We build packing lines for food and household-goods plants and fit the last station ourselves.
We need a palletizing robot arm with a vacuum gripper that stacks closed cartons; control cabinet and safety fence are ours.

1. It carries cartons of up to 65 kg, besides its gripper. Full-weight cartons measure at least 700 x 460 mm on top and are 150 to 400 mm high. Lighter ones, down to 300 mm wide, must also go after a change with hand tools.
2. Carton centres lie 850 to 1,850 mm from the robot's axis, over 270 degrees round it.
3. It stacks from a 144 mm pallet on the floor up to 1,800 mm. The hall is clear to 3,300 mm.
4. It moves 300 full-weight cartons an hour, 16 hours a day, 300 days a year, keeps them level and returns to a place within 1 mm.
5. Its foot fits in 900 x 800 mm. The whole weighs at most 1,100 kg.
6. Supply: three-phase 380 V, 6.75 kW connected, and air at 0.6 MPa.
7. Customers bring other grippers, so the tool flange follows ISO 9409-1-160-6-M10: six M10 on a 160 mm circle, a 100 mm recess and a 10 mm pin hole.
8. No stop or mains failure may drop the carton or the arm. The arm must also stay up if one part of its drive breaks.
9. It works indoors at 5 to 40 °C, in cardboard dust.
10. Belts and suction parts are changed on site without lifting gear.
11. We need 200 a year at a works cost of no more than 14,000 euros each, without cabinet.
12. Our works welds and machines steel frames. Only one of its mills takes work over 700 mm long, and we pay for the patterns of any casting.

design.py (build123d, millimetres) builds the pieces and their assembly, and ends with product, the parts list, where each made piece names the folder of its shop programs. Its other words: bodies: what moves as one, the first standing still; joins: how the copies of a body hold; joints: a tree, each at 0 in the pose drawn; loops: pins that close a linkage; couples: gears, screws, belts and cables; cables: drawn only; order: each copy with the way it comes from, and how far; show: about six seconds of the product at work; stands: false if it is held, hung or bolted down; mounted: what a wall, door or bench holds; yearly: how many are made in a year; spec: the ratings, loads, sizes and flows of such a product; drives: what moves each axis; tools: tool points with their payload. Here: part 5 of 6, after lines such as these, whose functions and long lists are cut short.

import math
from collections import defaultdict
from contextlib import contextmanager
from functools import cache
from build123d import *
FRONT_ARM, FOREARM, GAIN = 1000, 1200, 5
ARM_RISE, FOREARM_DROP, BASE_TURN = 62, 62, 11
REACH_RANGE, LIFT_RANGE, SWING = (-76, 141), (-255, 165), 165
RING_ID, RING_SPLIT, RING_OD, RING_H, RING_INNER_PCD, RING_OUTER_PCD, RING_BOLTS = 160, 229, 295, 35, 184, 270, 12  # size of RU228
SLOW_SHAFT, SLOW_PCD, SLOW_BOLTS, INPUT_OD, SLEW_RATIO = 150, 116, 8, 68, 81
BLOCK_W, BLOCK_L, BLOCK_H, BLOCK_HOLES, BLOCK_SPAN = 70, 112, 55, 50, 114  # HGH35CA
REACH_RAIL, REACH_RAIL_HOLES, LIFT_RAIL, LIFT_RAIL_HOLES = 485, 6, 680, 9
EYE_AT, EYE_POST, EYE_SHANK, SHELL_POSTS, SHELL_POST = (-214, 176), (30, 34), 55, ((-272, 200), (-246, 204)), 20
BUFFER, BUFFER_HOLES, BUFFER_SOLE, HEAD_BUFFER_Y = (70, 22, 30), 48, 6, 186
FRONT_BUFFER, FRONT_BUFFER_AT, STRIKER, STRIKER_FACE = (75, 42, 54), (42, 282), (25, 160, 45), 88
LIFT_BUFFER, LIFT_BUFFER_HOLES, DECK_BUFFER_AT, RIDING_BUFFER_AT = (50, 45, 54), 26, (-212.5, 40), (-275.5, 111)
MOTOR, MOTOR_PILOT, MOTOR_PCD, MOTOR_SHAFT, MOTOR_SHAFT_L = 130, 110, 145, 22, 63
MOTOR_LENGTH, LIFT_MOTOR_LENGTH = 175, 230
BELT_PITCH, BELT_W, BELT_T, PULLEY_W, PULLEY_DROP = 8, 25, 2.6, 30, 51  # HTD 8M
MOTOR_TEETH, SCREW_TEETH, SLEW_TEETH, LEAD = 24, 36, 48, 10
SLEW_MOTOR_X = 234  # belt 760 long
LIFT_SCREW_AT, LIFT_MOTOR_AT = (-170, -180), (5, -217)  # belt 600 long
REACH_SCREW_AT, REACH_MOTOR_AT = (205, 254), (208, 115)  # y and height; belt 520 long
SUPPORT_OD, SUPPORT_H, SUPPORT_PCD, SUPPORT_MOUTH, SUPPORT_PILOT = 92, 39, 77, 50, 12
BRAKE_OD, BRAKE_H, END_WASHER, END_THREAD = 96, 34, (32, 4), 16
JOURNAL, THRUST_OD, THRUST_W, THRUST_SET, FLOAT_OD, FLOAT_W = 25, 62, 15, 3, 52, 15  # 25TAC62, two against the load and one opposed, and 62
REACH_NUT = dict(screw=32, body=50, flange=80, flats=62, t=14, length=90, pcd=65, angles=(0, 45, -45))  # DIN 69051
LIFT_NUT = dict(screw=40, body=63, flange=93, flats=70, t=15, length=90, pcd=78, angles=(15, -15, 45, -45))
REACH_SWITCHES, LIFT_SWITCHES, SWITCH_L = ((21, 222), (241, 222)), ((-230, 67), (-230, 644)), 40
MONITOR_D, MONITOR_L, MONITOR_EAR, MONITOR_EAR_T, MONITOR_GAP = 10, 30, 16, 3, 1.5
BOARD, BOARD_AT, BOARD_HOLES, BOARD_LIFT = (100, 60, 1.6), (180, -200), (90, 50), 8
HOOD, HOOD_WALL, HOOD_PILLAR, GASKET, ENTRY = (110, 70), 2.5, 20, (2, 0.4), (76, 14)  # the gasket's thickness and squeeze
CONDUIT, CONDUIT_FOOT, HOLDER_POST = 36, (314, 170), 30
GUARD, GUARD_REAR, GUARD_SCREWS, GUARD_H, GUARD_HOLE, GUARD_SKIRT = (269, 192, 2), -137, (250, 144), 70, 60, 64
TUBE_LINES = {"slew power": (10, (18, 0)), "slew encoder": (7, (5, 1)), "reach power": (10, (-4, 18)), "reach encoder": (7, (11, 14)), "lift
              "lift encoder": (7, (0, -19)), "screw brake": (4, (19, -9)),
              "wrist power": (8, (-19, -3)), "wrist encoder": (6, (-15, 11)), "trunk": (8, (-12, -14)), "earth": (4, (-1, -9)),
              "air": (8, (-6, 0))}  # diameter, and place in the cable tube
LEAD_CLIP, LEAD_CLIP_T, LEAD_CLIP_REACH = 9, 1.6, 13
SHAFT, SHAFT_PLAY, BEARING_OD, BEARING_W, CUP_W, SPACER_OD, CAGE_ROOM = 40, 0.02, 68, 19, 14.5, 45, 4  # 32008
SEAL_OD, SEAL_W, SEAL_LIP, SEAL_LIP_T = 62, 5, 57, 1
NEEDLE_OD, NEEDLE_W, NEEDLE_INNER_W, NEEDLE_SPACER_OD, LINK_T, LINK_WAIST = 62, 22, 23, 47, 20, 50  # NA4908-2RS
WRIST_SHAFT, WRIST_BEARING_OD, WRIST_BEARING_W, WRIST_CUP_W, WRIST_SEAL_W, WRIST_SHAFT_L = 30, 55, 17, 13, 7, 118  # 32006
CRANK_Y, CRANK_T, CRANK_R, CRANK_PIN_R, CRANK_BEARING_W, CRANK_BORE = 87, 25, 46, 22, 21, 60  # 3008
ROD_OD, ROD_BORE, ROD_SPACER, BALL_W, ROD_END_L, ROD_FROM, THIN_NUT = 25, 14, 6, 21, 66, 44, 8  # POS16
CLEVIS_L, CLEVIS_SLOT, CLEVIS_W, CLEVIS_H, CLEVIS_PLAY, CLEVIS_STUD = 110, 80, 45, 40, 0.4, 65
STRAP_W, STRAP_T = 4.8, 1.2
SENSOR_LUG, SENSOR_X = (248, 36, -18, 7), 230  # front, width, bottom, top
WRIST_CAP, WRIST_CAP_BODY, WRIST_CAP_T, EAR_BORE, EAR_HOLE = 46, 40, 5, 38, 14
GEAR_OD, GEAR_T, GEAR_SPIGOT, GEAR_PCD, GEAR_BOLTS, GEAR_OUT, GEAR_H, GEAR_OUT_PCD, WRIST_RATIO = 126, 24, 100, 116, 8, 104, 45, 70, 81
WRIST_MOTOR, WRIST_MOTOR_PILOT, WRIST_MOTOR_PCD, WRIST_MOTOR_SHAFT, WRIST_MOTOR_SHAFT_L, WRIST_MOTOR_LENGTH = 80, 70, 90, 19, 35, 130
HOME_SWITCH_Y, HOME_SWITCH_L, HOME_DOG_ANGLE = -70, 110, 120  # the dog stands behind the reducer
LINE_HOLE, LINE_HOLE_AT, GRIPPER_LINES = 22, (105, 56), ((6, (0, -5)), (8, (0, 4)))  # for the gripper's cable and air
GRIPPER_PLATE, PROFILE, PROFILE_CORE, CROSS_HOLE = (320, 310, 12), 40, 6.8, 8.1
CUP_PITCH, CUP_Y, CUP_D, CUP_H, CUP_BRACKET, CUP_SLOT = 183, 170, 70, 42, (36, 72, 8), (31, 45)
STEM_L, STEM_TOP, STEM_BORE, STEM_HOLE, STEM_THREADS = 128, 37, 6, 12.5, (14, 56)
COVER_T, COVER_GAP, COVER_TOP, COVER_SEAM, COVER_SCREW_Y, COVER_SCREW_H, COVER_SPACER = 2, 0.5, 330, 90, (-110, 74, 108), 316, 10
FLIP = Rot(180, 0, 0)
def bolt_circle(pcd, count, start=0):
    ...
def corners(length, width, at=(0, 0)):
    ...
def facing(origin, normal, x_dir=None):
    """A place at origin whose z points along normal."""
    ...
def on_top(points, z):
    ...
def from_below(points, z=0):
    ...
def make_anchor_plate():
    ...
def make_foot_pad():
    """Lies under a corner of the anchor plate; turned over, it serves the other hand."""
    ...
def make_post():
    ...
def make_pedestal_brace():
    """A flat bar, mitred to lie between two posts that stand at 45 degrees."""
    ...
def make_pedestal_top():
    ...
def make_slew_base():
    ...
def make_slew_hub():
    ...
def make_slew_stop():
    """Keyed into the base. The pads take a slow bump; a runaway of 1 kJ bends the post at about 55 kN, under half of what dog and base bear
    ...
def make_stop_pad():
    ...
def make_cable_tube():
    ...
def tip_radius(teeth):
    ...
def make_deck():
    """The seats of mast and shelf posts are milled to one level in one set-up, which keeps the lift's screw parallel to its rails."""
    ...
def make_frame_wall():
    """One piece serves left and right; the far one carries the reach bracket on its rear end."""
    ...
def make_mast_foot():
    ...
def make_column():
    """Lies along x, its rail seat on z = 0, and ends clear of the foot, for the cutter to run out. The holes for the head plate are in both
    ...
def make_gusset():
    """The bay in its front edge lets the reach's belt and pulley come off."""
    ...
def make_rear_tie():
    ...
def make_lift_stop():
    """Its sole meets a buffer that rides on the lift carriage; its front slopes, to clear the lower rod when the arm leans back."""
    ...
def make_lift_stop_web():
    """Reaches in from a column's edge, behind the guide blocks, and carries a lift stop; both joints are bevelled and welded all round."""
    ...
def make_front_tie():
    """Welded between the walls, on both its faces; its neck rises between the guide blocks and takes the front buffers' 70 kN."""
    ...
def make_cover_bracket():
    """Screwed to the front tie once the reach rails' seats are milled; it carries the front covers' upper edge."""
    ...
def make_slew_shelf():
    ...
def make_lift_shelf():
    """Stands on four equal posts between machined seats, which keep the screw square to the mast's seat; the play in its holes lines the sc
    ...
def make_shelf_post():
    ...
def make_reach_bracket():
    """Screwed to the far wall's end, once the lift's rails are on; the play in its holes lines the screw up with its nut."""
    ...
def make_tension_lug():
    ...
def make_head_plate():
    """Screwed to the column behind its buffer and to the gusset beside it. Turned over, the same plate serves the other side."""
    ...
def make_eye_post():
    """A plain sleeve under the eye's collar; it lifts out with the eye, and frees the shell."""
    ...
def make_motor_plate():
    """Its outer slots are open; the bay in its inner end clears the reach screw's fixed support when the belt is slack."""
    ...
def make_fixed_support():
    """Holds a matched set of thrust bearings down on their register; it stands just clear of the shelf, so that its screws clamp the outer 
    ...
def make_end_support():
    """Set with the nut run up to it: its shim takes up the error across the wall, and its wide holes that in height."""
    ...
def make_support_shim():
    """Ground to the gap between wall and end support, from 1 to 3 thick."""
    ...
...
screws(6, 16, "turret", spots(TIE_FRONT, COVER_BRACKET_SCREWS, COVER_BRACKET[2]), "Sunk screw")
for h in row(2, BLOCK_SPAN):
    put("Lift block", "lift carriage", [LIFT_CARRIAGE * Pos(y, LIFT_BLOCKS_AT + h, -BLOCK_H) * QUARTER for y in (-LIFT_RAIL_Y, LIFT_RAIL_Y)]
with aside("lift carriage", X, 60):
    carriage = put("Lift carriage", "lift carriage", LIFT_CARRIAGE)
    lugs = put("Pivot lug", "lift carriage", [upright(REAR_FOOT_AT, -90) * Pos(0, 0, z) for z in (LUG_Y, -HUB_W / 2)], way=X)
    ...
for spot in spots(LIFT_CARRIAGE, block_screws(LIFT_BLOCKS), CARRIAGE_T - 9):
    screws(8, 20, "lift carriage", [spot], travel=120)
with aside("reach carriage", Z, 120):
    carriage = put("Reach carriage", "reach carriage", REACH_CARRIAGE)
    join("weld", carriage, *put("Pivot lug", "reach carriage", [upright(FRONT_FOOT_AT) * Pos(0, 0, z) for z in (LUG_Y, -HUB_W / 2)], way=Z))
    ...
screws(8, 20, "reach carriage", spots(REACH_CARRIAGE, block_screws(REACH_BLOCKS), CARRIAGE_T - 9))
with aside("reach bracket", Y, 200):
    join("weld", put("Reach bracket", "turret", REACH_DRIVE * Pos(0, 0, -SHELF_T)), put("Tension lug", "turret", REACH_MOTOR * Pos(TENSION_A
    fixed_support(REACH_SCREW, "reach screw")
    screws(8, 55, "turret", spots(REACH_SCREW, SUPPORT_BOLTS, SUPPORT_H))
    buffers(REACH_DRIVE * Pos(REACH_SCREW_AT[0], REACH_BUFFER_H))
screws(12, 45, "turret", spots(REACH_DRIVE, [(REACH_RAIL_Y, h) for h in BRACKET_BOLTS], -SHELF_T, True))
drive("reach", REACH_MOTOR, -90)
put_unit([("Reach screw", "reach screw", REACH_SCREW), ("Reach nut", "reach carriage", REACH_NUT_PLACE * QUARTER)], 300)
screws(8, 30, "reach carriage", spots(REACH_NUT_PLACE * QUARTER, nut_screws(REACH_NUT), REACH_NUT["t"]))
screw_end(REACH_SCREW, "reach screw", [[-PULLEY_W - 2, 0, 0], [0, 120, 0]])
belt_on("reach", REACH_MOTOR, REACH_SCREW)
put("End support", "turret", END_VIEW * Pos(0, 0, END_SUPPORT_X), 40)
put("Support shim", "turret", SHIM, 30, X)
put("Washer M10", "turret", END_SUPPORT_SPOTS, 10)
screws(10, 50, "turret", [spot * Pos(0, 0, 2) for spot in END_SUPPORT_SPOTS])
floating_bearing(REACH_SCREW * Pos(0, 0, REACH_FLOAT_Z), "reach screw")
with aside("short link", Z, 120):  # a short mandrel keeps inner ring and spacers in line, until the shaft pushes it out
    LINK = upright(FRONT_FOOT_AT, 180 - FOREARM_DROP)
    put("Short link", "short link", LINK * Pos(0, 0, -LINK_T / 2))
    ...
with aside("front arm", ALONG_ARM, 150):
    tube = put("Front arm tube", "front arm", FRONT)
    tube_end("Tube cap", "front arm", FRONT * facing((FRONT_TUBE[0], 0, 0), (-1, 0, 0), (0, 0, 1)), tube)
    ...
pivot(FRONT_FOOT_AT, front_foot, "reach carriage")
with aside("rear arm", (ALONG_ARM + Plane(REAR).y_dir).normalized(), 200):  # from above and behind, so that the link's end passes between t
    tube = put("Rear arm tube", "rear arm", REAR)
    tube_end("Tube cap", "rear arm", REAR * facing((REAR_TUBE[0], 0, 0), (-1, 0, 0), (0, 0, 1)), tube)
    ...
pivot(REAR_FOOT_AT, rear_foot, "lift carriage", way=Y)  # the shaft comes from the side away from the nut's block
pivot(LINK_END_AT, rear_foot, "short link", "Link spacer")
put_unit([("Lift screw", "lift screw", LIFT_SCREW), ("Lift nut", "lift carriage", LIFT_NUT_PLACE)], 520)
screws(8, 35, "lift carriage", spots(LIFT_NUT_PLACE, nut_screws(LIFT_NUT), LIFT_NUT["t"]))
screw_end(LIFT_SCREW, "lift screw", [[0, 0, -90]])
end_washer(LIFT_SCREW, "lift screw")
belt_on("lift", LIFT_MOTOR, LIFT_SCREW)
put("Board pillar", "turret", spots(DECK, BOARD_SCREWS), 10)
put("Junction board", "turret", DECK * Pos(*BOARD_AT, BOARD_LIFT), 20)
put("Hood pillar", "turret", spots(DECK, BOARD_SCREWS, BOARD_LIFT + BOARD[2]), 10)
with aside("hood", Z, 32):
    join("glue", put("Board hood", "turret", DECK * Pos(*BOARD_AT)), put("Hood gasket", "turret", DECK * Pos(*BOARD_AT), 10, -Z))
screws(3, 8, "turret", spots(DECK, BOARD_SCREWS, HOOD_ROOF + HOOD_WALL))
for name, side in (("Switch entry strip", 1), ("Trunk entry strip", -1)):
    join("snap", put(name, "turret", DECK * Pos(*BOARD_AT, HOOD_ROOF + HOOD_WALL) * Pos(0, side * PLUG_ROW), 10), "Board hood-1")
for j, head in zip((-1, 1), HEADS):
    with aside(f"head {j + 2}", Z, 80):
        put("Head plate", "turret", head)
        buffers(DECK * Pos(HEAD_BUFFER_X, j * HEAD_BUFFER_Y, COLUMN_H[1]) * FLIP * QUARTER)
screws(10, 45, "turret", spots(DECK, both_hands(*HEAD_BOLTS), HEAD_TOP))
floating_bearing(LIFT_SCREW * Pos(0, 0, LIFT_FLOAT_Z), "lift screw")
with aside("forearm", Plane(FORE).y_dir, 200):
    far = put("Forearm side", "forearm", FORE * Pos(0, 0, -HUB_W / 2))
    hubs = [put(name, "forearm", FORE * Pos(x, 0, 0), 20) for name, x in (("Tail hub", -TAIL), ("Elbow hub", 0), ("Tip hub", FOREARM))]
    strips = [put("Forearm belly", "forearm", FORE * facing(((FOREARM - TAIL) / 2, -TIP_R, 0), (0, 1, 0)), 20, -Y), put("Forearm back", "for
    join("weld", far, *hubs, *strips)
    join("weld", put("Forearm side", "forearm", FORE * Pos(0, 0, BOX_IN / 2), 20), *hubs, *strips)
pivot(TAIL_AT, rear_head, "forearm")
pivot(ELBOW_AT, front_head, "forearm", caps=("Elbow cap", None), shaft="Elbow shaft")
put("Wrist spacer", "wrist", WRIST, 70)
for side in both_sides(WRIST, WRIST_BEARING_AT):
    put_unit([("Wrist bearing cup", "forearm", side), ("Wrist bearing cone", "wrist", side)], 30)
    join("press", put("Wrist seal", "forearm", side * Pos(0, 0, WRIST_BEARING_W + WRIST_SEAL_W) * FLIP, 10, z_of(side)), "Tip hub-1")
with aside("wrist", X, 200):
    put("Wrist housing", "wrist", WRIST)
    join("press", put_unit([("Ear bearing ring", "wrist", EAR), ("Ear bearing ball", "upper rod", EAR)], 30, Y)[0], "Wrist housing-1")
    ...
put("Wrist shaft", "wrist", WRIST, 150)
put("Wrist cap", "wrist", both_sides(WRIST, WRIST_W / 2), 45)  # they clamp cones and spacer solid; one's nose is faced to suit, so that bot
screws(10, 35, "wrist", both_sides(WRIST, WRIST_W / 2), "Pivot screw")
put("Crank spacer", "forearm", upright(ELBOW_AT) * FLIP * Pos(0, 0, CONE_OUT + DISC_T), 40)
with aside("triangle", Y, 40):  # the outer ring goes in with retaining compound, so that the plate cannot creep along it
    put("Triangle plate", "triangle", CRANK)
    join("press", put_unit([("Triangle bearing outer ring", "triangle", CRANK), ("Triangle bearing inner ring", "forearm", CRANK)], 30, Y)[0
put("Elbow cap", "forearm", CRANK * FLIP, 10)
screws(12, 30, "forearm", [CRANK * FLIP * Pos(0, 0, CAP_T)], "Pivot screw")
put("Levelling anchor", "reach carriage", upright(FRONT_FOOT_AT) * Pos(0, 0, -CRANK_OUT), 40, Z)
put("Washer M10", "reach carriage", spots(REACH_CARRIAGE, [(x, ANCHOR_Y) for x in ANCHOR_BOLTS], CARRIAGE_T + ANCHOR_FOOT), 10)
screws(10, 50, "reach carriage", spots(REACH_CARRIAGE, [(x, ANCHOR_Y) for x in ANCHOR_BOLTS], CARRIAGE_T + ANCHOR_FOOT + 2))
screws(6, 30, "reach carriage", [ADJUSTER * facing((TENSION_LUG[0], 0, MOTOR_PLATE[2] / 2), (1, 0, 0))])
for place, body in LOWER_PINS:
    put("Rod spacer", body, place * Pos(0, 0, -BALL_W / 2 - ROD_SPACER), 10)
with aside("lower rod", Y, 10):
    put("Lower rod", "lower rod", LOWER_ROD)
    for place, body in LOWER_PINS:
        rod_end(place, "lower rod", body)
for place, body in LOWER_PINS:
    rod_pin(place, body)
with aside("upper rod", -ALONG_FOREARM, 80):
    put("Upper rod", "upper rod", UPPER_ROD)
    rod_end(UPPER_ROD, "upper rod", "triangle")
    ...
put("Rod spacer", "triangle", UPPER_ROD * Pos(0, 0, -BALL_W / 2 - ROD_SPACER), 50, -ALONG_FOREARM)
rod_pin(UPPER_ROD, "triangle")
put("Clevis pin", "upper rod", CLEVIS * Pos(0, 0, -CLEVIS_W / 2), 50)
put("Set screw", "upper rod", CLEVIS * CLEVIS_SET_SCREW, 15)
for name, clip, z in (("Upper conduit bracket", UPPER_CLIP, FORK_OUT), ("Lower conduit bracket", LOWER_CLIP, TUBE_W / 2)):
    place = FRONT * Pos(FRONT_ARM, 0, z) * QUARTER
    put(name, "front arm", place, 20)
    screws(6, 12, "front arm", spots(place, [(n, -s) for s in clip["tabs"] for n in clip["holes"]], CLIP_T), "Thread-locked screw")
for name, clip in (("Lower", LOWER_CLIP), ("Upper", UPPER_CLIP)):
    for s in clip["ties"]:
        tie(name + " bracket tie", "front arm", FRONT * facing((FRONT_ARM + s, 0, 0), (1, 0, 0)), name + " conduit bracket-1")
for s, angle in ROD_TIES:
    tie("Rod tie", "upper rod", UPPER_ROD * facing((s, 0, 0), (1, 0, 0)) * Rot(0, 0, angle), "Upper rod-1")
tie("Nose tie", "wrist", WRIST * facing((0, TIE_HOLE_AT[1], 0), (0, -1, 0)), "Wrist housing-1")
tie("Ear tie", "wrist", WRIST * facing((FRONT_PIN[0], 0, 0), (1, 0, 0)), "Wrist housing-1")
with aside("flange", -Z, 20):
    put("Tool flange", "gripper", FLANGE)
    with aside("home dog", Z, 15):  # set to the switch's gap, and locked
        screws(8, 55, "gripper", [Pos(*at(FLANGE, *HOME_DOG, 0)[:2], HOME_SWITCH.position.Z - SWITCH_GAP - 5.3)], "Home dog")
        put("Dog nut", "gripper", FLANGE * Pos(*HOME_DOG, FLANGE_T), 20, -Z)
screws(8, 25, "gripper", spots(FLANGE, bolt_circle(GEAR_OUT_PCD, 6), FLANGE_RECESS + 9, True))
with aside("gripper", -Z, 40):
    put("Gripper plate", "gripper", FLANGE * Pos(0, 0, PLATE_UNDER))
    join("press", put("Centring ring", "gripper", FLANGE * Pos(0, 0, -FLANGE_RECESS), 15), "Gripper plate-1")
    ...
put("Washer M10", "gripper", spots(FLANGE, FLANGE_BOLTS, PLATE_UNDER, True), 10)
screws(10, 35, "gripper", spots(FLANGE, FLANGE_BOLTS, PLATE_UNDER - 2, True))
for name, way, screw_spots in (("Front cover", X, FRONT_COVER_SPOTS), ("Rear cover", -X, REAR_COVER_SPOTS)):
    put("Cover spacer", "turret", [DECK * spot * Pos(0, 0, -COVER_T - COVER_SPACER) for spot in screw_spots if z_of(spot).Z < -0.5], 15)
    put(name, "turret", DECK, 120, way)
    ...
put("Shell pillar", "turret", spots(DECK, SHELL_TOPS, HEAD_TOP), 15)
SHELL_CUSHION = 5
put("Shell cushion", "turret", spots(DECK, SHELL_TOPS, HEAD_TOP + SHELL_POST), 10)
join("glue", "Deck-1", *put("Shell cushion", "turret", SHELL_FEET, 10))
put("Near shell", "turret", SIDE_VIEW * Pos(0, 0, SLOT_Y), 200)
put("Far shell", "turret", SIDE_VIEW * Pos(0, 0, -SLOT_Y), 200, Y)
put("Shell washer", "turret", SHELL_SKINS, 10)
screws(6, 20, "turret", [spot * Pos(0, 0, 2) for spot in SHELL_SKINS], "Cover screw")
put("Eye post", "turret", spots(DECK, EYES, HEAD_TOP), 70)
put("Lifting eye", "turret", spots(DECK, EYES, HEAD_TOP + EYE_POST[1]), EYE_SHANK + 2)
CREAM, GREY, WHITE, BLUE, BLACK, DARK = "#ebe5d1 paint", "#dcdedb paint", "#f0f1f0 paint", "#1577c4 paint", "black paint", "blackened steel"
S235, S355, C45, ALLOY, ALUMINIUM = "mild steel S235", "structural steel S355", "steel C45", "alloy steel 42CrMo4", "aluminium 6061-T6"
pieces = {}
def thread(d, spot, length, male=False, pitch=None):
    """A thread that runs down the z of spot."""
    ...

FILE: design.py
def made(material, finish, *names, **more):
    pieces.update({name: {"folder": name.lower().replace(" ", "_"), "material": material, "finish": finish, **more} for name in names})


def bought(label, name, grams=None, finish="steel", material="steel", **more):
    pieces[name] = {"bought": label, **({"finish": finish, "material": material, "grams": grams} if grams else {}), **more}


made(S235, WHITE, "Foot pad", "Anchor plate", "Post", "Pedestal brace", "Pedestal top")
made("cast iron", BLUE, "Slew base", "Slew hub")
made(S355, BLACK, "Deck", "Mast foot", "Front tie")
made(S235, BLACK, "Frame wall", "Gusset", "Column", "Rear tie", "Cover bracket", "Slew shelf", "Lift shelf", "Reach bracket", "Tension lug", "Reach carriage", "Lift carriage",
        "Pivot lug", "Lug sleeve", "Reach nut block", "Reach cam", "Lift nut block", "Striker", "Lift striker", "Lift stop", "Lift stop web")
made(S235, DARK, "Slew stop", "Cable tube", "Head plate", "Motor plate", "End support", "Support shim", "Levelling anchor")
made(C45, DARK, "Shelf post", "Fixed support", "Pivot cap", "Elbow cap", "Pivot spacer", "Needle spacer", "Link spacer", "Crank spacer", "Wrist spacer", "Rod spacer")
made(C45, "zinc steel", "Eye post")
made(ALLOY, DARK, "Pivot shaft", "Elbow shaft", "Wrist shaft")
made(S355, CREAM, "Front arm tube", "Rear arm tube", "Tube cap", "Mitre cap", "Front mitre cap", "Front head plate", "Front foot plate", "Far foot plate", "Rear head plate", "Rear foot plate",
        "Fork tie", "Short link", "Forearm side", "Forearm belly", "Forearm back",
     "Tail hub", "Elbow hub", "Tip hub", "Triangle plate", "Lower rod", "Upper rod")
made(C45, CREAM, "Clevis", "Wrist cap", "Tool flange")
made("aluminium A356", CREAM, "Wrist housing", threads=[thread(12, facing((SENSOR_X, SENSOR_LUG[2], 0), (0, -1, 0)), SENSOR_LUG[3] - SENSOR_LUG[2], pitch=1)])
made("stainless steel 304", "stainless steel", "Upper conduit bracket", "Lower conduit bracket", "Cable bracket")
made(C45, "nickel", "Cup stem", threads=[thread(12, Pos(0, 0, STEM_L), STEM_THREADS[1], True), thread(12, FLIP, STEM_THREADS[0], True)])
made(ALUMINIUM, "anodised aluminium", "Gripper plate", "Centring ring", "Cup bracket", "Cup insert", "Manifold")
made("aluminium 6063-T6", "anodised aluminium", "Gripper beam", "Cross beam", "Sensor post")
made("rubber NBR", "black rubber", "Stop pad", "Hood gasket")
made("PA12", "dark grey plastic", "Board hood")
made("ABS", GREY, "Near shell", "Far shell", inside="#70756f plastic")
made("steel DC01", GREY, "Front cover", "Front strip", "Rear cover", "Slew guard", "Coupling plate")
made("FR4", "green", "Junction board")

# Pivot screws, end screws, rod bolts, set screws, pillars and the screws of rails, blocks, nuts and reducers go in with medium thread lock. Cover screws have a nylon patch instead, since thread lock crazes ABS.
# Cap screws are of class 10.9. Air fittings and cup holders go on with thread sealant.
STANDARD = {"Cap screw": "ISO4762", "Thread-locked screw": "ISO4762", "Earth screw": "ISO4762", "Cover screw": "ISO7380", "Pivot screw": "ISO10642", "End screw": "ISO10642", "Rod bolt": "ISO4017",
        "Home dog": "ISO4017", "Sunk screw": "ISO10642", "Base bolt": "ISO4017"}

for name, (kind, d, length) in fasteners.items():
    bought(f"{STANDARD[kind]} M{d}x{length}", name)
for name, finish in (("Pivot screw M12x30", DARK), ("Pivot screw M10x35", CREAM), ("Base bolt M20x50", DARK)):
    pieces[name]["finish"] = finish
for name, label in {"Anchor stud": "ROD M20x122", "Short anchor stud": "ROD M20x56", "Anchor washer": "ISO7089 M20", "Base washer": "ISO7089 M20", "Anchor nut": "ISO4032 M20",
        "Dowel": "ISO2338 10x30", "Flange dowel": "ISO2338 10x20",
                    "Set screw": f"ISO4026 M6x{SET_SCREW_L}", "Slot washer": "ISO7089 M8", "Washer M10": "ISO7089 M10", "Cover washer": "ISO7089 M6",
                    "Switch nut": "ISO4035 M12x1", "Encoder socket nut": "ISO4035 M12x1", "Stem nut": "ISO4035 M12",
                    "Rod nut": "ISO4035 M16", "Panel nut": "ISO4035 M16x1.5", "Dog nut": "ISO4032 M8", "Earth washer": "ISO7089 M6",
                    "Clevis pin": f"ISO2338 16x{CLEVIS_W}", "Clevis stud": f"ROD M16x{CLEVIS_STUD}"}.items():
    bought(label, name)

label = "crossed roller slewing ring of size RU228, 160 x 295 x 35, sealed, outer ring tapped"
bought(label, "Slewing inner ring", 5400)
bought(label, "Slewing outer ring", 6000, threads=[thread(10, spot, RING_H) for spot in on_top(bolt_circle(RING_OUTER_PCD, RING_BOLTS), RING_H)])
label = "hollow-shaft cycloidal reducer, 81:1, 980 N m rated, 2450 N m peak"
bought(label, "Slew reducer case", 9000, DARK)
bought(label, "Slew reducer shaft", 10000, threads=[thread(12, spot, 24) for spot in from_below(bolt_circle(SLOW_PCD, SLOW_BOLTS), SLOW_FACE)])
bought(label, "Slew reducer input", 1000)
label = "cycloidal reducer with output bearings and lip seal, 81:1, 167 N m rated, 412 N m peak"
bought(label, "Wrist reducer case", 2800, "brass", threads=[thread(6, spot, 14) for spot in on_top(bolt_circle(WRIST_MOTOR_PCD, 4, 45), GEAR_TOP)])
bought(label, "Wrist reducer output", 1900, "brass", threads=[thread(8, spot, 18) for spot in from_below(bolt_circle(GEAR_OUT_PCD, 6), -GEAR_H)])
bought(label, "Wrist reducer input", 150)
for name, rating, case, rotor in (("Servo motor", "130 frame, 1.5 kW, 7.2 N m rated, 21.5 N m peak, 2000 to 3000 rpm, 24 V brake 10 N m", 7000, 2400),
                                  ("Lift motor", "130 frame, 3 kW, 14.3 N m rated, 43 N m peak, 2000 to 3000 rpm, 24 V brake 16 N m", 10700, 3300),
                                  ("Wrist motor", "80 frame, 0.75 kW, 2.4 N m rated, 7.2 N m peak, 3000 rpm, 24 V brake 3 N m", 2800, 700)):
    label = f"AC servo motor, {rating}, multi-turn absolute encoder"
    bought(label, name, case, BLACK, "aluminium")
    bought(label, name + " rotor", rotor, threads=[thread(6, Pos(0, 0, -(WRIST_MOTOR_SHAFT_L if name == "Wrist motor" else MOTOR_SHAFT_L)) * FLIP, END_THREAD)])
label = f"power-off holding brake, 24 V 0.8 A, 22 N m, {BRAKE_OD} x {BRAKE_H}, hub bored {JOURNAL} with keyway"
bought(label, "Screw brake", 1350, DARK)
bought(label, "Screw brake hub", 300)
bought(f"countersunk shaft end washer {END_WASHER[0]} x {END_WASHER[1]} for M6", "End washer", 22, DARK)
for name, teeth, bore, grams in (("Motor pulley", MOTOR_TEETH, MOTOR_SHAFT, 520), ("Screw pulley", SCREW_TEETH, PULLEY_SEAT, 1300), ("Slew pulley", SLEW_TEETH, INPUT_OD, 1700)):
    bought(f"steel toothed pulley HTD 8M, {teeth} teeth, {'two' if name == 'Motor pulley' else 'no'} flanges, bore {bore} with keyway", name, grams,
            threads=[thread(6, facing((4 - tip_radius(teeth), 0, PULLEY_W / 2), (-1, 0, 0)), tip_radius(teeth) - 4 - bore / 2)])
for name, length in (("Slew belt", 760), ("Reach belt", 520), ("Lift belt", 600)):
    bought(f"toothed belt HTD 8M, 8 mm pitch, {length} long, {BELT_W} wide, steel cords", name, round(0.14 * length), "black rubber", "rubber")
for axis, size, rating, screw_g, nut_g, rail_g in (("Reach", 32, "four circuits, 32 kN", 2800, 950, 3050), ("Lift", 40, "six circuits, 86 kN", 6200, 1600, 4290)):
    label = f"ball screw {size} x {LEAD} with flanged nut and wipers, {rating} dynamic, ends machined"
    bought(label, axis + " screw", screw_g, threads=[thread(JOURNAL, Pos(0, 0, 1 - SUPPORT_PILOT), LOCK_NUT_T + 3, True, 1.5), thread(6, Pos(0, 0, 0.5 - PULLEY_DROP) * FLIP, END_THREAD)])
    bought(label, axis + " nut", nut_g)
    label = f"profile rail guide HGH35CA, rail {REACH_RAIL if axis == 'Reach' else LIFT_RAIL} long, with two blocks"
    bought(label, axis + " rail", rail_g)
    bought(label, axis + " block", 1450, threads=[thread(8, spot, 12) for spot in on_top(corners(BLOCK_HOLES, BLOCK_HOLES), BLOCK_H)])
for label, outer, inner, grams in (("angular contact ball screw support bearing 25TAC62, 25 x 62 x 15, sealed", "Thrust bearing outer ring", "Thrust bearing inner ring",
        (150, 100)),
                                   ("deep groove ball bearing 6205-2RS, 25 x 52 x 15", "Floating bearing outer ring", "Floating bearing inner ring", (75, 55)),
                                   ("taper roller bearing 32008, 40 x 68 x 19", "Pivot bearing cup", "Pivot bearing cone", (100, 180)),
                                   ("taper roller bearing 32006, 30 x 55 x 17", "Wrist bearing cup", "Wrist bearing cone", (60, 110)),
                                   ("needle roller bearing NA4908-2RS C3, 40 x 62 x 22, inner ring 23", "Needle bearing outer ring", "Needle bearing inner ring", (140, 90)),
                                   ("double-row angular contact ball bearing 3008-2RS C3, 40 x 68 x 21", "Triangle bearing outer ring", "Triangle bearing inner ring", (150, 110)),
                                   ("spherical plain bearing PB16, 16 x 38 x 21", "Ear bearing ring", "Ear bearing ball", (70, 55)),
                                   ("spherical rod end POS16, M16", "Rod end", "Rod end ball", (160, 55))):
    bought(label, outer, grams[0])
    bought(label, inner, grams[1])
pieces["Rod end"]["threads"] = [thread(16, facing((26, 0, 0), (-1, 0, 0)), ROD_END_L - 26, True)]
bought(f"radial shaft seal {SPACER_OD} x {SEAL_OD} x {SEAL_W}", "Pivot seal", 9, "black rubber", "rubber NBR")
bought("radial shaft seal 40 x 55 x 6.5", "Wrist seal", 10, "black rubber", "rubber NBR")
bought("steel sealing disc for bearing 32008", "Sealing disc", 5)
bought("grease nipple DIN 71412 A M6", "Grease nipple", 3, "zinc steel", threads=[thread(6, Pos(0, 0, 0), 5.5, True)])
bought(f"parallel key DIN 6885 A {KEY_W} x {KEY_W} x {KEY_L}", "Parallel key", 7)
bought("lock nut KM5, M25 x 1.5", "Lock nut", 28, threads=[thread(JOURNAL, Pos(0, 0, LOCK_NUT_T), LOCK_NUT_T, pitch=1.5)])
bought(f"tab washer MB5, DIN 5406, {JOURNAL} x {TAB_WASHER} x {TAB_WASHER_T}", "Tab washer", 6)
bought("circlip DIN 471, 25 x 1.2", "Circlip", 2, DARK, "spring steel", flexible=True)
for name, size, rating, grams in (("Buffer", BUFFER, "85 J at 10 mm", 60), ("Front buffer", FRONT_BUFFER, "310 J at 18 mm", 200), ("Lift buffer", LIFT_BUFFER, "215 J at 18 mm", 140)):
    bought(f"polyurethane block buffer {size[0]} x {size[1]} x {size[2]}, 90 Shore A, {rating}, with steel bushes for two M6", name, grams, "#c8871e plastic", "TPU")
bought(f"inductive proximity switch M12 x {SWITCH_L}, 24 V PNP, 10 mA", "Limit switch", 30, "nickel", "brass", threads=[thread(12, Pos(0, 0, SWITCH_L), SWITCH_L, True, 1)])
bought(f"Hall-effect gear-tooth speed sensor, side-sensing, barrel {MONITOR_D} x {MONITOR_L}, air gap 0.5 to 2.5, 0 to 15 kHz, 24 V PNP, 10 mA", "Belt monitor", 20, "nickel", "brass")
bought("inductive proximity switch M12 with plug, 24 V PNP, 10 mA", "Home switch", 55, "black plastic", "brass",
        threads=[thread(12, Pos(0, 0, HOME_SWITCH_L), HOME_SWITCH_L, True, 1)])
bought("diffuse photoelectric sensor on a steel foot, 24 V PNP, 30 mA", "Photocell", 70, "dark grey plastic")
bought("heavy-duty connector, surface-mounting housing size 24 B with modular insert: 690 V 40 A for the motors, 250 V 10 A for brakes and signals", "Base socket", 520, "grey paint", "aluminium")
for name in ("Air inlet", "Air union"):
    bought("bulkhead union M16 x 1.5, push-in at both ends, for 8 mm air tube", name, 45, "nickel", "brass", threads=[thread(16, Pos(0, 0, 0), 30, True, 1.5)])
bought("panel socket M16 x 1.5 with its keyed plug, 8 poles with earth and screen, 500 V 10 A", "Panel socket", 70, "nickel", "brass",
        threads=[thread(16, Pos(0, 0, 0), 30, True, 1.5)])
bought("panel socket M12 x 1 with its A-coded plug, 8 poles with screen, 30 V 2 A", "Encoder socket", 40, "nickel", "brass", threads=[thread(12, Pos(0, 0, 0), 30, True, 1)])
bought("push-in fitting M10 x 1 for 8 mm tube", "Tube fitting", 13, "nickel", "brass", threads=[thread(10, Pos(0, 0, 0), 8, True, 1)])
bought("push-in elbow, M12 female, for 8 mm tube", "Elbow fitting", 24, "nickel", "brass", threads=[thread(12, Pos(0, 0, 0), 10)])
bought("cup holder, M12 female, with a flow-stop valve that shuts while its cup is uncovered", "Cup holder", 24, "aluminium", "aluminium", threads=[thread(12, Pos(0, 0, CUP_HOLDER_H), CUP_HOLDER_H)])
bought(f"bellows suction cup, {CUP_D} mm", "Suction cup", 32, "black rubber", "rubber NBR")
bought("multi-stage vacuum ejector, three deep-vacuum nozzles, -95 kPa, 32 l/min at -80 kPa, with 24 V 2 W supply (normally open) and blow-off valves, non-return valve and vacuum switch",
        "Ejector", 660, "white plastic", "aluminium")
bought("slot nut M8 for an 8 mm slot", "Slot nut", 14, "zinc steel", threads=[thread(8, Pos(0, 0, -0.5), 9.5)])
bought("end cap for 40 x 40 profile", "End cap", 6, "black plastic", "PA6")
bought(f"conduit holder for {CONDUIT} mm corrugated conduit", "Conduit holder", 22, "black plastic", "PA6")
bought(f"eye bolt like DIN 580, M12 with a long shank of {EYE_SHANK}", "Lifting eye", 200, "zinc steel", threads=[thread(12, Pos(0, 0, 0), EYE_SHANK, True)])
for name, length in (("Board pillar", BOARD_LIFT), ("Hood pillar", HOOD_PILLAR)):
    bought(f"hexagon pillar M3 x {length}, male and female", name, length / 4, "brass", "brass", threads=[thread(3, Pos(0, 0, 0), 6, True), thread(3, Pos(0, 0, length), 7)])
for name, length in (("Shell pillar", SHELL_POST), ("Holder pillar", HOLDER_POST), ("Guard pillar", GUARD_H), ("Cover spacer", COVER_SPACER)):
    bought(f"hexagon pillar M6 x {length}, male and female", name, round(1.1 * length), "zinc steel", threads=[thread(6, Pos(0, 0, 0), 12, True), thread(6, Pos(0, 0, length), min(15, length - 1))])
for name, hole, grams in (("Bundle grommet", GUARD_HOLE, 22), ("Line grommet", LINE_HOLE, 5)):
    bought(f"split multi-hole rubber grommet for a {hole} mm hole, punched to suit", name, grams, "black rubber", "rubber NBR")
for name, count in (("Switch entry strip", "six"), ("Trunk entry strip", "two")):
    bought(f"split rubber cable entry grommet for a {ENTRY[0]} x {ENTRY[1]} window, punched for {count} lines", name, 14, "black rubber", "rubber NBR")
bought(f"nylon P-clip, {LEAD_CLIP} mm, for an M6 screw", "Lead clip", 1, "black plastic", "PA6")
bought("crimped ring terminal M6 for 4 mm2", "Earth terminal", 2, "nickel", "copper")
for name, finish in (("Lower bracket tie", "black plastic"), ("Upper bracket tie", "white plastic"), ("Rod tie", "black plastic"), ("Nose tie", "white plastic"), ("Ear tie", "white plastic")):
    bought(f"nylon cable tie {STRAP_W} wide", name, 1.2, finish, "PA6", flexible=True)
bought("wide washer 8.4 x 30 x 2", "Stop washer", 10, DARK)
bought(f"self-adhesive rubber washer 6.2 x 18 x {SHELL_CUSHION}", "Shell cushion", 2, "black rubber", "rubber EPDM")
bought("rubber washer 6.2 x 18 x 2", "Shell washer", 1, "black rubber", "rubber EPDM")


# ================================================================ motion
def hinge(name, on, moves, point, axis=(0, 1, 0), **more):
    return {"name": name, "type": "hinge", "on": on, "moves": moves, "at": [round(v, 4) for v in point], "axis": list(axis), **more}


def loop(first, second, point):
    return {"between": [first, second], "at": [round(v, 4) for v in point], "axis": [0, 1, 0]}


joints = [
    hinge("slew", "ground", "turret", HUB.position, Z, range=[BASE_TURN - SWING, BASE_TURN + SWING]),
    {"name": "reach", "type": "slide", "on": "turret", "moves": "reach carriage", "at": at(REACH_CARRIAGE, 0, 0, 0), "axis": [1, 0, 0], "range": list(REACH_RANGE)},
    {"name": "lift", "type": "slide", "on": "turret", "moves": "lift carriage", "at": at(LIFT_CARRIAGE, 0, 0, 0), "axis": [0, 0, 1], "range": list(LIFT_RANGE)},
    hinge("front foot", "reach carriage", "front arm", FRONT_FOOT_AT),
    hinge("link foot", "reach carriage", "short link", FRONT_FOOT_AT),
    hinge("rear foot", "lift carriage", "rear arm", REAR_FOOT_AT),
    hinge("elbow", "front arm", "forearm", ELBOW_AT),
    hinge("wrist pivot", "forearm", "wrist", WRIST_AT),
    hinge("triangle pivot", "forearm", "triangle", ELBOW_AT),
    hinge("lower rod pin", "reach carriage", "lower rod", LOWER_ROD_AT),
    hinge("upper rod pin", "triangle", "upper rod", UPPER_ROD_AT),
    hinge("wrist", "wrist", "gripper", GEAR.position, Z, range=[-SWING, SWING]),
    hinge("slew input", "turret", "slew input", REDUCER.position, Z),
    hinge("slew rotor", "turret", "slew rotor", SLEW_MOTOR.position, Z),
    hinge("reach screw", "turret", "reach screw", REACH_SCREW.position, X),
    hinge("reach rotor", "turret", "reach rotor", REACH_MOTOR.position, X),
    hinge("lift screw", "turret", "lift screw", LIFT_SCREW.position, Z),
    hinge("lift rotor", "turret", "lift rotor", LIFT_MOTOR.position, Z),
    hinge("wrist rotor", "wrist", "wrist rotor", GEAR.position, Z),
]
loops = [loop("rear arm", "short link", LINK_END_AT), loop("rear arm", "forearm", TAIL_AT),
         loop("lower rod", "triangle", LOWER_ROD_AT + ALONG_ARM * FRONT_ARM), loop("upper rod", "wrist", UPPER_ROD_AT + ALONG_FOREARM * FOREARM)]
couples = [
    {"follows": "slew input", "drive": "slew", "ratio": SLEW_RATIO, "between": ["Slew reducer input-1", "Slew reducer case-1"], "unit": True},
    {"follows": "slew rotor", "drive": "slew input", "between": ["Motor pulley-1", "Slew pulley-1"], "belt": "Slew belt-1"},
    {"follows": "reach screw", "drive": "reach", "ratio": -360 / LEAD, "between": ["Reach screw-1", "Reach nut-1"], "unit": True},
    {"follows": "reach rotor", "drive": "reach screw", "between": ["Motor pulley-3", "Screw pulley-1"], "belt": "Reach belt-1"},
    {"follows": "lift screw", "drive": "lift", "ratio": -360 / LEAD, "between": ["Lift screw-1", "Lift nut-1"], "unit": True},
    {"follows": "lift rotor", "drive": "lift screw", "between": ["Motor pulley-2", "Screw pulley-2"], "belt": "Lift belt-1"},
    {"follows": "wrist rotor", "drive": "wrist", "ratio": -WRIST_RATIO, "between": ["Wrist reducer input-1", "Wrist reducer output-1"], "unit": True},
]

if __name__ == "__main__":
    assembly = Compound(children=[
        *[place * make_foot_pad() for place in places["Foot pad"]],  # Foot pad
        places["Anchor plate"][0] * make_anchor_plate(),  # Anchor plate-1
        *[place * make_post() for place in places["Post"]],  # Post
        *[place * make_pedestal_brace() for place in places["Pedestal brace"]],  # Pedestal brace
        places["Pedestal top"][0] * make_pedestal_top(),  # Pedestal top-1
        *[place * stud(20, 122) for place in places["Anchor stud"]],  # Anchor stud
        places["Short anchor stud"][0] * stud(20, 56),  # Short anchor stud-1
        *[place * ring(21, 37, 3) for place in places["Anchor washer"]],  # Anchor washer
        *[place * nut(20, 18) for place in places["Anchor nut"]],  # Anchor nut
        *[place * dowel(10, 30) for place in places["Dowel"]],  # Dowel
        places["Slew base"][0] * make_slew_base(),  # Slew base-1
        places["Cable tube"][0] * make_cable_tube(),  # Cable tube-1
        places["Slew stop"][0] * make_slew_stop(),  # Slew stop-1
        *[place * make_stop_pad() for place in places["Stop pad"]],  # Stop pad
        places["Stop washer"][0] * ring(8.4, 30, 2),  # Stop washer-1
        places["Base socket"][0] * make_socket(),  # Base socket-1
        *[place * cap_screw(4, 16) for place in places["Cap screw M4x16"]],  # Cap screw M4x16
        places["Air inlet"][0] * fitting(16, 30, 22, 18),  # Air inlet-1
        *[place * ring(6.4, 12, 1.6) for place in places["Earth washer"]],  # Earth washer
        *[place * cap_screw(6, 12) for place in places["Earth screw M6x12"]],  # Earth screw M6x12
        places["Slewing inner ring"][0] * make_slewing_inner_ring(),  # Slewing inner ring-1
        places["Slewing outer ring"][0] * make_slewing_outer_ring(),  # Slewing outer ring-1
        *[place * cap_screw(10, 50) for place in places["Cap screw M10x50"]],  # Cap screw M10x50
        places["Slew hub"][0] * make_slew_hub(),  # Slew hub-1
        *[place * cap_screw(10, 60) for place in places["Cap screw M10x60"]],  # Cap screw M10x60
        places["Grease nipple"][0] * make_grease_nipple(),  # Grease nipple-1
        places["Slew reducer case"][0] * make_slew_reducer_case(),  # Slew reducer case-1
        places["Slew reducer shaft"][0] * make_slew_reducer_shaft(),  # Slew reducer shaft-1
        places["Slew reducer input"][0] * make_slew_reducer_input(),  # Slew reducer input-1
        *[place * cap_screw(8, 30) for place in places["Cap screw M8x30"]],  # Cap screw M8x30
        *[place * cap_screw(12, 50) for place in places["Cap screw M12x50"]],  # Cap screw M12x50
        *[place * ring(21, 37, 3) for place in places["Base washer"]],  # Base washer
        *[place * hex_bolt(20, 50) for place in places["Base bolt M20x50"]],  # Base bolt M20x50
        places["Deck"][0] * make_deck(),  # Deck-1
        *[place * make_frame_wall() for place in places["Frame wall"]],  # Frame wall
        places["Mast foot"][0] * make_mast_foot(),  # Mast foot-1
        *[place * cap_screw(12, 35) for place in places["Cap screw M12x35"]],  # Cap screw M12x35
        *[place * make_gusset() for place in places["Gusset"]],  # Gusset
        *[place * make_column() for place in places["Column"]],  # Column
        places["Rear tie"][0] * make_rear_tie(),  # Rear tie-1
        *[place * make_lift_stop_web() for place in places["Lift stop web"]],  # Lift stop web
        *[place * make_lift_stop() for place in places["Lift stop"]],  # Lift stop
        places["Slew shelf"][0] * make_slew_shelf(),  # Slew shelf-1
        places["Lift shelf"][0] * make_lift_shelf(),  # Lift shelf-1
        places["Reach bracket"][0] * make_reach_bracket(),  # Reach bracket-1
        *[place * make_tension_lug() for place in places["Tension lug"]],  # Tension lug
        places["Front tie"][0] * make_front_tie(),  # Front tie-1
        places["Cover bracket"][0] * make_cover_bracket(),  # Cover bracket-1
        *[place * sunk_screw(6, 16) for place in places["Sunk screw M6x16"]],  # Sunk screw M6x16
        places["Slew pulley"][0] * pulley(SLEW_TEETH, INPUT_OD),  # Slew pulley-1
        *[place * set_screw(6, SET_SCREW_L) for place in places["Set screw"]],  # Set screw
        *[place * make_motor_plate() for place in places["Motor plate"]],  # Motor plate
        *[place * motor_case(MOTOR, MOTOR_LENGTH, MOTOR_PILOT, MOTOR_PCD, 8, MOTOR_SHAFT) for place in places["Servo motor"]],  # Servo motor
        *[place * motor_rotor(MOTOR, MOTOR_LENGTH, MOTOR_SHAFT, MOTOR_SHAFT_L) for place in places["Servo motor rotor"]],  # Servo motor rotor
        *[place * cap_screw(8, 20) for place in places["Cap screw M8x20"]],  # Cap screw M8x20
        *[place * pulley(MOTOR_TEETH, MOTOR_SHAFT, True) for place in places["Motor pulley"]],  # Motor pulley
        *[place * ring(8.4, 16, 1.6) for place in places["Slot washer"]],  # Slot washer
        places["Slew belt"][0] * belt(SLEW_TEETH, SLEW_MOTOR_X),  # Slew belt-1
        places["Cap screw M6x30"][0] * cap_screw(6, 30),  # Cap screw M6x30-1
        *[place * cap_screw(6, 35) for place in places["Cap screw M6x35"]],  # Cap screw M6x35
        *[place * pillar(6, 13, GUARD_H) for place in places["Guard pillar"]],  # Guard pillar
        places["Slew guard"][0] * make_slew_guard(),  # Slew guard-1
        places["Bundle grommet"][0] * grommet(GUARD_HOLE, GUARD[2], *TUBE_LINES.values()),  # Bundle grommet-1
        *[place * make_lead_clip() for place in places["Lead clip"]],  # Lead clip
        *[place * cap_screw(6, 12) for place in places["Thread-locked screw M6x12"]],  # Thread-locked screw M6x12
        *[place * outer_ring(43, THRUST_OD, THRUST_W) for place in places["Thrust bearing outer ring"]],  # Thrust bearing outer ring
        *[place * inner_ring(JOURNAL, 43, THRUST_W) for place in places["Thrust bearing inner ring"]],  # Thrust bearing inner ring
        *[place * make_fixed_support() for place in places["Fixed support"]],  # Fixed support
        *[place * cap_screw(8, 55) for place in places["Cap screw M8x55"]],  # Cap screw M8x55
        *[place * cap_screw(12, 45) for place in places["Cap screw M12x45"]],  # Cap screw M12x45
        *[place * make_shelf_post() for place in places["Shelf post"]],  # Shelf post
        *[place * cap_screw(10, 80) for place in places["Cap screw M10x80"]],  # Cap screw M10x80
        places["Screw brake"][0] * make_screw_brake(),  # Screw brake-1
        places["Screw brake hub"][0] * make_brake_hub(),  # Screw brake hub-1
        *[place * cap_screw(8, 80) for place in places["Cap screw M8x80"]],  # Cap screw M8x80
        *[place * make_end_washer() for place in places["End washer"]],  # End washer
        *[place * sunk_screw(6, 16) for place in places["End screw M6x16"]],  # End screw M6x16
        *[place * buffer(*BUFFER) for place in places["Buffer"]],  # Buffer
        *[place * buffer(*FRONT_BUFFER) for place in places["Front buffer"]],  # Front buffer
        *[place * buffer(*LIFT_BUFFER, LIFT_BUFFER_HOLES) for place in places["Lift buffer"]],  # Lift buffer
        *[place * switch(SWITCH_L) for place in places["Limit switch"]],  # Limit switch
        *[place * nut(12, 6) for place in places["Switch nut"]],  # Switch nut
        places["Reach belt"][0] * belt(SCREW_TEETH, math.dist(REACH_SCREW_AT, REACH_MOTOR_AT)),  # Reach belt-1
        *[place * pillar(3, 5.5, BOARD_LIFT) for place in places["Board pillar"]],  # Board pillar
        places["Junction board"][0] * make_junction_board(),  # Junction board-1
        *[place * pillar(3, 5.5, HOOD_PILLAR) for place in places["Hood pillar"]],  # Hood pillar
        places["Board hood"][0] * make_board_hood(),  # Board hood-1
        places["Hood gasket"][0] * make_hood_gasket(),  # Hood gasket-1
        places["Switch entry strip"][0] * entry_strip(*ENTRY_LINES[0]),  # Switch entry strip-1
        places["Trunk entry strip"][0] * entry_strip(*ENTRY_LINES[1]),  # Trunk entry strip-1
        *[place * cap_screw(3, 8) for place in places["Cap screw M3x8"]],  # Cap screw M3x8
        places["Earth terminal"][0] * make_earth_terminal(),  # Earth terminal-1
        places["Coupling plate"][0] * make_coupling_plate(),  # Coupling plate-1
        places["Panel socket"][0] * panel_socket(16),  # Panel socket-1
        places["Encoder socket"][0] * panel_socket(12),  # Encoder socket-1
        places["Encoder socket nut"][0] * nut(12, 6),  # Encoder socket nut-1
        places["Air union"][0] * fitting(16, 30, 22, 18),  # Air union-1
        *[place * nut(16, THIN_NUT) for place in places["Panel nut"]],  # Panel nut
        places["Holder pillar"][0] * pillar(6, 13, HOLDER_POST),  # Holder pillar-1
        places["Conduit holder"][0] * make_conduit_holder(),  # Conduit holder-1
        *[place * cap_screw(6, 16) for place in places["Cap screw M6x16"]],  # Cap screw M6x16
        *[place * rail(REACH_RAIL, REACH_RAIL_HOLES) for place in places["Reach rail"]],  # Reach rail
        *[place * rail(LIFT_RAIL, LIFT_RAIL_HOLES) for place in places["Lift rail"]],  # Lift rail
        *[place * make_guide_block() for place in places["Reach block"]],  # Reach block
        *[place * make_guide_block() for place in places["Lift block"]],  # Lift block
        places["Reach carriage"][0] * make_reach_carriage(),  # Reach carriage-1
        *[place * make_pivot_lug() for place in places["Pivot lug"]],  # Pivot lug
        places["Lug sleeve"][0] * make_lug_sleeve(),  # Lug sleeve-1
        places["Reach nut block"][0] * make_reach_nut_block(),  # Reach nut block-1
        places["Reach cam"][0] * make_reach_cam(),  # Reach cam-1
        places["Striker"][0] * make_striker(),  # Striker-1
        places["Lift carriage"][0] * make_lift_carriage(),  # Lift carriage-1
        places["Lift nut block"][0] * make_lift_nut_block(),  # Lift nut block-1
        places["Lift striker"][0] * make_lift_striker(),  # Lift striker-1
        places["Reach screw"][0] * ball_screw(REACH_NUT["screw"], REACH_FLOAT_Z),  # Reach screw-1
        places["Reach nut"][0] * make_reach_nut(),  # Reach nut-1
        *[place * make_tab_washer() for place in places["Tab washer"]],  # Tab washer
        *[place * make_lock_nut() for place in places["Lock nut"]],  # Lock nut
        *[place * make_parallel_key() for place in places["Parallel key"]],  # Parallel key
        *[place * pulley(SCREW_TEETH, PULLEY_SEAT) for place in places["Screw pulley"]],  # Screw pulley
        places["End support"][0] * make_end_support(),  # End support-1
        places["Support shim"][0] * make_support_shim(),  # Support shim-1
        *[place * outer_ring(37, FLOAT_OD, FLOAT_W) for place in places["Floating bearing outer ring"]],  # Floating bearing outer ring
        *[place * inner_ring(JOURNAL, 37, FLOAT_W) for place in places["Floating bearing inner ring"]],  # Floating bearing inner ring
        *[place * make_circlip() for place in places["Circlip"]],  # Circlip
        places["Short link"][0] * make_short_link(),  # Short link-1
        places["Needle bearing outer ring"][0] * outer_ring(51, NEEDLE_OD, NEEDLE_W),  # Needle bearing outer ring-1
        places["Needle bearing inner ring"][0] * inner_ring(SHAFT, 51, NEEDLE_W, NEEDLE_INNER_W),  # Needle bearing inner ring-1
        *[place * make_needle_spacer() for place in places["Needle spacer"]],  # Needle spacer
        places["Front arm tube"][0] * make_front_arm_tube(),  # Front arm tube-1
        *[place * make_tube_cap() for place in places["Tube cap"]],  # Tube cap
        places["Front mitre cap"][0] * make_front_mitre_cap(),  # Front mitre cap-1
        places["Front foot plate"][0] * make_front_foot_plate(),  # Front foot plate-1
        places["Far foot plate"][0] * make_far_foot_plate(),  # Far foot plate-1
        *[place * make_fork_tie() for place in places["Fork tie"]],  # Fork tie
        *[place * make_front_head_plate() for place in places["Front head plate"]],  # Front head plate

        *[place * make_pivot_shaft() for place in places["Pivot shaft"]],  # Pivot shaft
        *[place * make_pivot_spacer() for place in places["Pivot spacer"]],  # Pivot spacer
        *[place * lip_seal(SPACER_OD, SEAL_OD, SEAL_W) for place in places["Pivot seal"]],  # Pivot seal
        *[place * cup_ring(SHAFT, BEARING_OD, CUP_W) for place in places["Pivot bearing cup"]],  # Pivot bearing cup
        *[place * cone_ring(SHAFT, BEARING_OD, BEARING_W, CUP_W) for place in places["Pivot bearing cone"]],  # Pivot bearing cone
        *[place * make_sealing_disc() for place in places["Sealing disc"]],  # Sealing disc
        *[place * make_pivot_cap() for place in places["Pivot cap"]],  # Pivot cap
        *[place * sunk_screw(12, 30) for place in places["Pivot screw M12x30"]],  # Pivot screw M12x30
        places["Rear arm tube"][0] * make_rear_arm_tube(),  # Rear arm tube-1
        places["Mitre cap"][0] * make_mitre_cap(),  # Mitre cap-1
        *[place * make_rear_foot_plate() for place in places["Rear foot plate"]],  # Rear foot plate
        *[place * make_rear_head_plate() for place in places["Rear head plate"]],  # Rear head plate
        *[place * make_link_spacer() for place in places["Link spacer"]],  # Link spacer
        places["Lift screw"][0] * ball_screw(LIFT_NUT["screw"], LIFT_FLOAT_Z, BRAKE_TOP),  # Lift screw-1
        places["Lift nut"][0] * make_lift_nut(),  # Lift nut-1
        *[place * cap_screw(8, 35) for place in places["Cap screw M8x35"]],  # Cap screw M8x35
        places["Lift motor"][0] * motor_case(MOTOR, LIFT_MOTOR_LENGTH, MOTOR_PILOT, MOTOR_PCD, 8, MOTOR_SHAFT),  # Lift motor-1
        places["Lift motor rotor"][0] * motor_rotor(MOTOR, LIFT_MOTOR_LENGTH, MOTOR_SHAFT, MOTOR_SHAFT_L),  # Lift motor rotor-1
        places["Lift belt"][0] * belt(SCREW_TEETH, math.dist(LIFT_SCREW_AT, LIFT_MOTOR_AT)),  # Lift belt-1
        places["Belt monitor"][0] * make_belt_monitor(),  # Belt monitor-1
        *[place * make_head_plate() for place in places["Head plate"]],  # Head plate
        *[place * cap_screw(10, 45) for place in places["Cap screw M10x45"]],  # Cap screw M10x45
        *[place * make_forearm_side() for place in places["Forearm side"]],  # Forearm side
        places["Tail hub"][0] * make_tail_hub(),  # Tail hub-1
        places["Elbow hub"][0] * make_elbow_hub(),  # Elbow hub-1
        places["Tip hub"][0] * make_tip_hub(),  # Tip hub-1
        places["Forearm belly"][0] * make_forearm_belly(),  # Forearm belly-1
        places["Forearm back"][0] * make_forearm_back(),  # Forearm back-1
        places["Elbow shaft"][0] * make_elbow_shaft(),  # Elbow shaft-1
        *[place * make_elbow_cap() for place in places["Elbow cap"]],  # Elbow cap
        places["Wrist spacer"][0] * make_wrist_spacer(),  # Wrist spacer-1
        *[place * cup_ring(WRIST_SHAFT, WRIST_BEARING_OD, WRIST_CUP_W) for place in places["Wrist bearing cup"]],  # Wrist bearing cup
        *[place * cone_ring(WRIST_SHAFT, WRIST_BEARING_OD, WRIST_BEARING_W, WRIST_CUP_W) for place in places["Wrist bearing cone"]],  # Wrist bearing cone
        *[place * lip_seal(WRIST_CAP_BODY, WRIST_BEARING_OD, WRIST_SEAL_W - 0.5) for place in places["Wrist seal"]],  # Wrist seal
        places["Wrist housing"][0] * make_wrist_housing(),  # Wrist housing-1
        places["Ear bearing ring"][0] * make_ear_bearing_ring(),  # Ear bearing ring-1
        places["Ear bearing ball"][0] * make_joint_ball(),  # Ear bearing ball-1
        places["Wrist reducer case"][0] * make_wrist_reducer_case(),  # Wrist reducer case-1
        places["Wrist reducer output"][0] * make_wrist_reducer_output(),  # Wrist reducer output-1
        places["Wrist reducer input"][0] * make_wrist_reducer_input(),  # Wrist reducer input-1
        *[place * cap_screw(6, 25) for place in places["Cap screw M6x25"]],  # Cap screw M6x25
        places["Wrist motor"][0] * motor_case(WRIST_MOTOR, WRIST_MOTOR_LENGTH, WRIST_MOTOR_PILOT, WRIST_MOTOR_PCD, 6, WRIST_MOTOR_SHAFT),  # Wrist motor-1
        places["Wrist motor rotor"][0] * motor_rotor(WRIST_MOTOR, WRIST_MOTOR_LENGTH, WRIST_MOTOR_SHAFT, WRIST_MOTOR_SHAFT_L),  # Wrist motor rotor-1
        *[place * cap_screw(6, 20) for place in places["Cap screw M6x20"]],  # Cap screw M6x20
        places["Cable bracket"][0] * make_cable_bracket(),  # Cable bracket-1
        *[place * cap_screw(5, 12) for place in places["Thread-locked screw M5x12"]],  # Thread-locked screw M5x12
        places["Home switch"][0] * switch(HOME_SWITCH_L),  # Home switch-1
        places["Wrist shaft"][0] * make_wrist_shaft(),  # Wrist shaft-1
        *[place * make_wrist_cap() for place in places["Wrist cap"]],  # Wrist cap
        *[place * sunk_screw(10, 35) for place in places["Pivot screw M10x35"]],  # Pivot screw M10x35
        places["Crank spacer"][0] * make_crank_spacer(),  # Crank spacer-1
        places["Triangle plate"][0] * make_triangle_plate(),  # Triangle plate-1
        places["Triangle bearing outer ring"][0] * outer_ring(54, BEARING_OD, CRANK_BEARING_W),  # Triangle bearing outer ring-1
        places["Triangle bearing inner ring"][0] * inner_ring(SHAFT, 54, CRANK_BEARING_W),  # Triangle bearing inner ring-1
        places["Levelling anchor"][0] * make_levelling_anchor(),  # Levelling anchor-1
        *[place * ring(10.5, 20, 2) for place in places["Washer M10"]],  # Washer M10
        *[place * make_rod_spacer() for place in places["Rod spacer"]],  # Rod spacer
        places["Lower rod"][0] * make_lower_rod(),  # Lower rod-1
        *[place * make_rod_end() for place in places["Rod end"]],  # Rod end
        *[place * make_joint_ball() for place in places["Rod end ball"]],  # Rod end ball
        *[place * nut(16, THIN_NUT) for place in places["Rod nut"]],  # Rod nut
        *[place * hex_bolt(16, 50) for place in places["Rod bolt M16x50"]],  # Rod bolt M16x50
        places["Upper rod"][0] * make_upper_rod(),  # Upper rod-1
        places["Clevis stud"][0] * stud(16, CLEVIS_STUD),  # Clevis stud-1
        places["Clevis"][0] * make_clevis(),  # Clevis-1
        places["Clevis pin"][0] * dowel(16, CLEVIS_W),  # Clevis pin-1
        places["Upper conduit bracket"][0] * make_upper_conduit_bracket(),  # Upper conduit bracket-1
        places["Lower conduit bracket"][0] * make_lower_conduit_bracket(),  # Lower conduit bracket-1
        *[place * make_lower_bracket_tie() for place in places["Lower bracket tie"]],  # Lower bracket tie
        *[place * make_upper_bracket_tie() for place in places["Upper bracket tie"]],  # Upper bracket tie
        *[place * make_rod_tie() for place in places["Rod tie"]],  # Rod tie
        places["Nose tie"][0] * make_nose_tie(),  # Nose tie-1
        places["Ear tie"][0] * make_ear_tie(),  # Ear tie-1
        places["Gripper plate"][0] * make_gripper_plate(),  # Gripper plate-1
        places["Centring ring"][0] * make_centring_ring(),  # Centring ring-1
        places["Line grommet"][0] * grommet(LINE_HOLE, GRIPPER_PLATE[2], *GRIPPER_LINES),  # Line grommet-1
        places["Manifold"][0] * make_manifold(),  # Manifold-1
        *[place * fitting(10, 8, 14, 16) for place in places["Tube fitting"]],  # Tube fitting
        places["Sensor post"][0] * make_sensor_post(),  # Sensor post-1
        places["Photocell"][0] * make_photocell(),  # Photocell-1
        *[place * cap_screw(8, 16) for place in places["Cap screw M8x16"]],  # Cap screw M8x16
        *[place * make_cross_beam() for place in places["Cross beam"]],  # Cross beam
        *[place * make_slot_nut() for place in places["Slot nut"]],  # Slot nut
        *[place * make_end_cap() for place in places["End cap"]],  # End cap
        *[place * make_gripper_beam() for place in places["Gripper beam"]],  # Gripper beam
        *[place * cap_screw(8, 60) for place in places["Cap screw M8x60"]],  # Cap screw M8x60
        places["Ejector"][0] * make_ejector(),  # Ejector-1
        *[place * make_cup_bracket() for place in places["Cup bracket"]],  # Cup bracket
        *[place * make_cup_stem() for place in places["Cup stem"]],  # Cup stem
        *[place * nut(12, 6) for place in places["Stem nut"]],  # Stem nut
        *[place * make_elbow_fitting() for place in places["Elbow fitting"]],  # Elbow fitting
        *[place * make_cup_holder() for place in places["Cup holder"]],  # Cup holder
        *[place * make_suction_cup() for place in places["Suction cup"]],  # Suction cup
        *[place * make_cup_insert() for place in places["Cup insert"]],  # Cup insert
        places["Flange dowel"][0] * dowel(10, 20),  # Flange dowel-1
        places["Tool flange"][0] * make_tool_flange(),  # Tool flange-1
        places["Home dog M8x55"][0] * hex_bolt(8, 55),  # Home dog M8x55-1
        places["Dog nut"][0] * nut(8, 6.8),  # Dog nut-1
        *[place * cap_screw(10, 25) for place in places["Cap screw M10x25"]],  # Cap screw M10x25
        *[place * cap_screw(8, 25) for place in places["Cap screw M8x25"]],  # Cap screw M8x25
        *[place * cap_screw(10, 35) for place in places["Cap screw M10x35"]],  # Cap screw M10x35
        *[place * pillar(6, 13, COVER_SPACER) for place in places["Cover spacer"]],  # Cover spacer
        places["Front cover"][0] * make_front_cover(),  # Front cover-1
        places["Front strip"][0] * make_front_strip(),  # Front strip-1
        *[place * ring(6.4, 12, 1.6) for place in places["Cover washer"]],  # Cover washer
        *[place * button_screw(6, 20) for place in places["Cover screw M6x20"]],  # Cover screw M6x20
        places["Rear cover"][0] * make_rear_cover(),  # Rear cover-1
        *[place * button_screw(6, 10) for place in places["Cover screw M6x10"]],  # Cover screw M6x10
        *[place * pillar(6, 13, SHELL_POST) for place in places["Shell pillar"]],  # Shell pillar
        *[place * ring(6.2, 18, SHELL_CUSHION) for place in places["Shell cushion"]],  # Shell cushion
        places["Near shell"][0] * make_near_shell(),  # Near shell-1
        places["Far shell"][0] * make_far_shell(),  # Far shell-1
        *[place * ring(6.2, 18, 2) for place in places["Shell washer"]],  # Shell washer
        *[place * make_eye_post() for place in places["Eye post"]],  # Eye post
        *[place * make_eye_bolt() for place in places["Lifting eye"]],  # Lifting eye
    ])
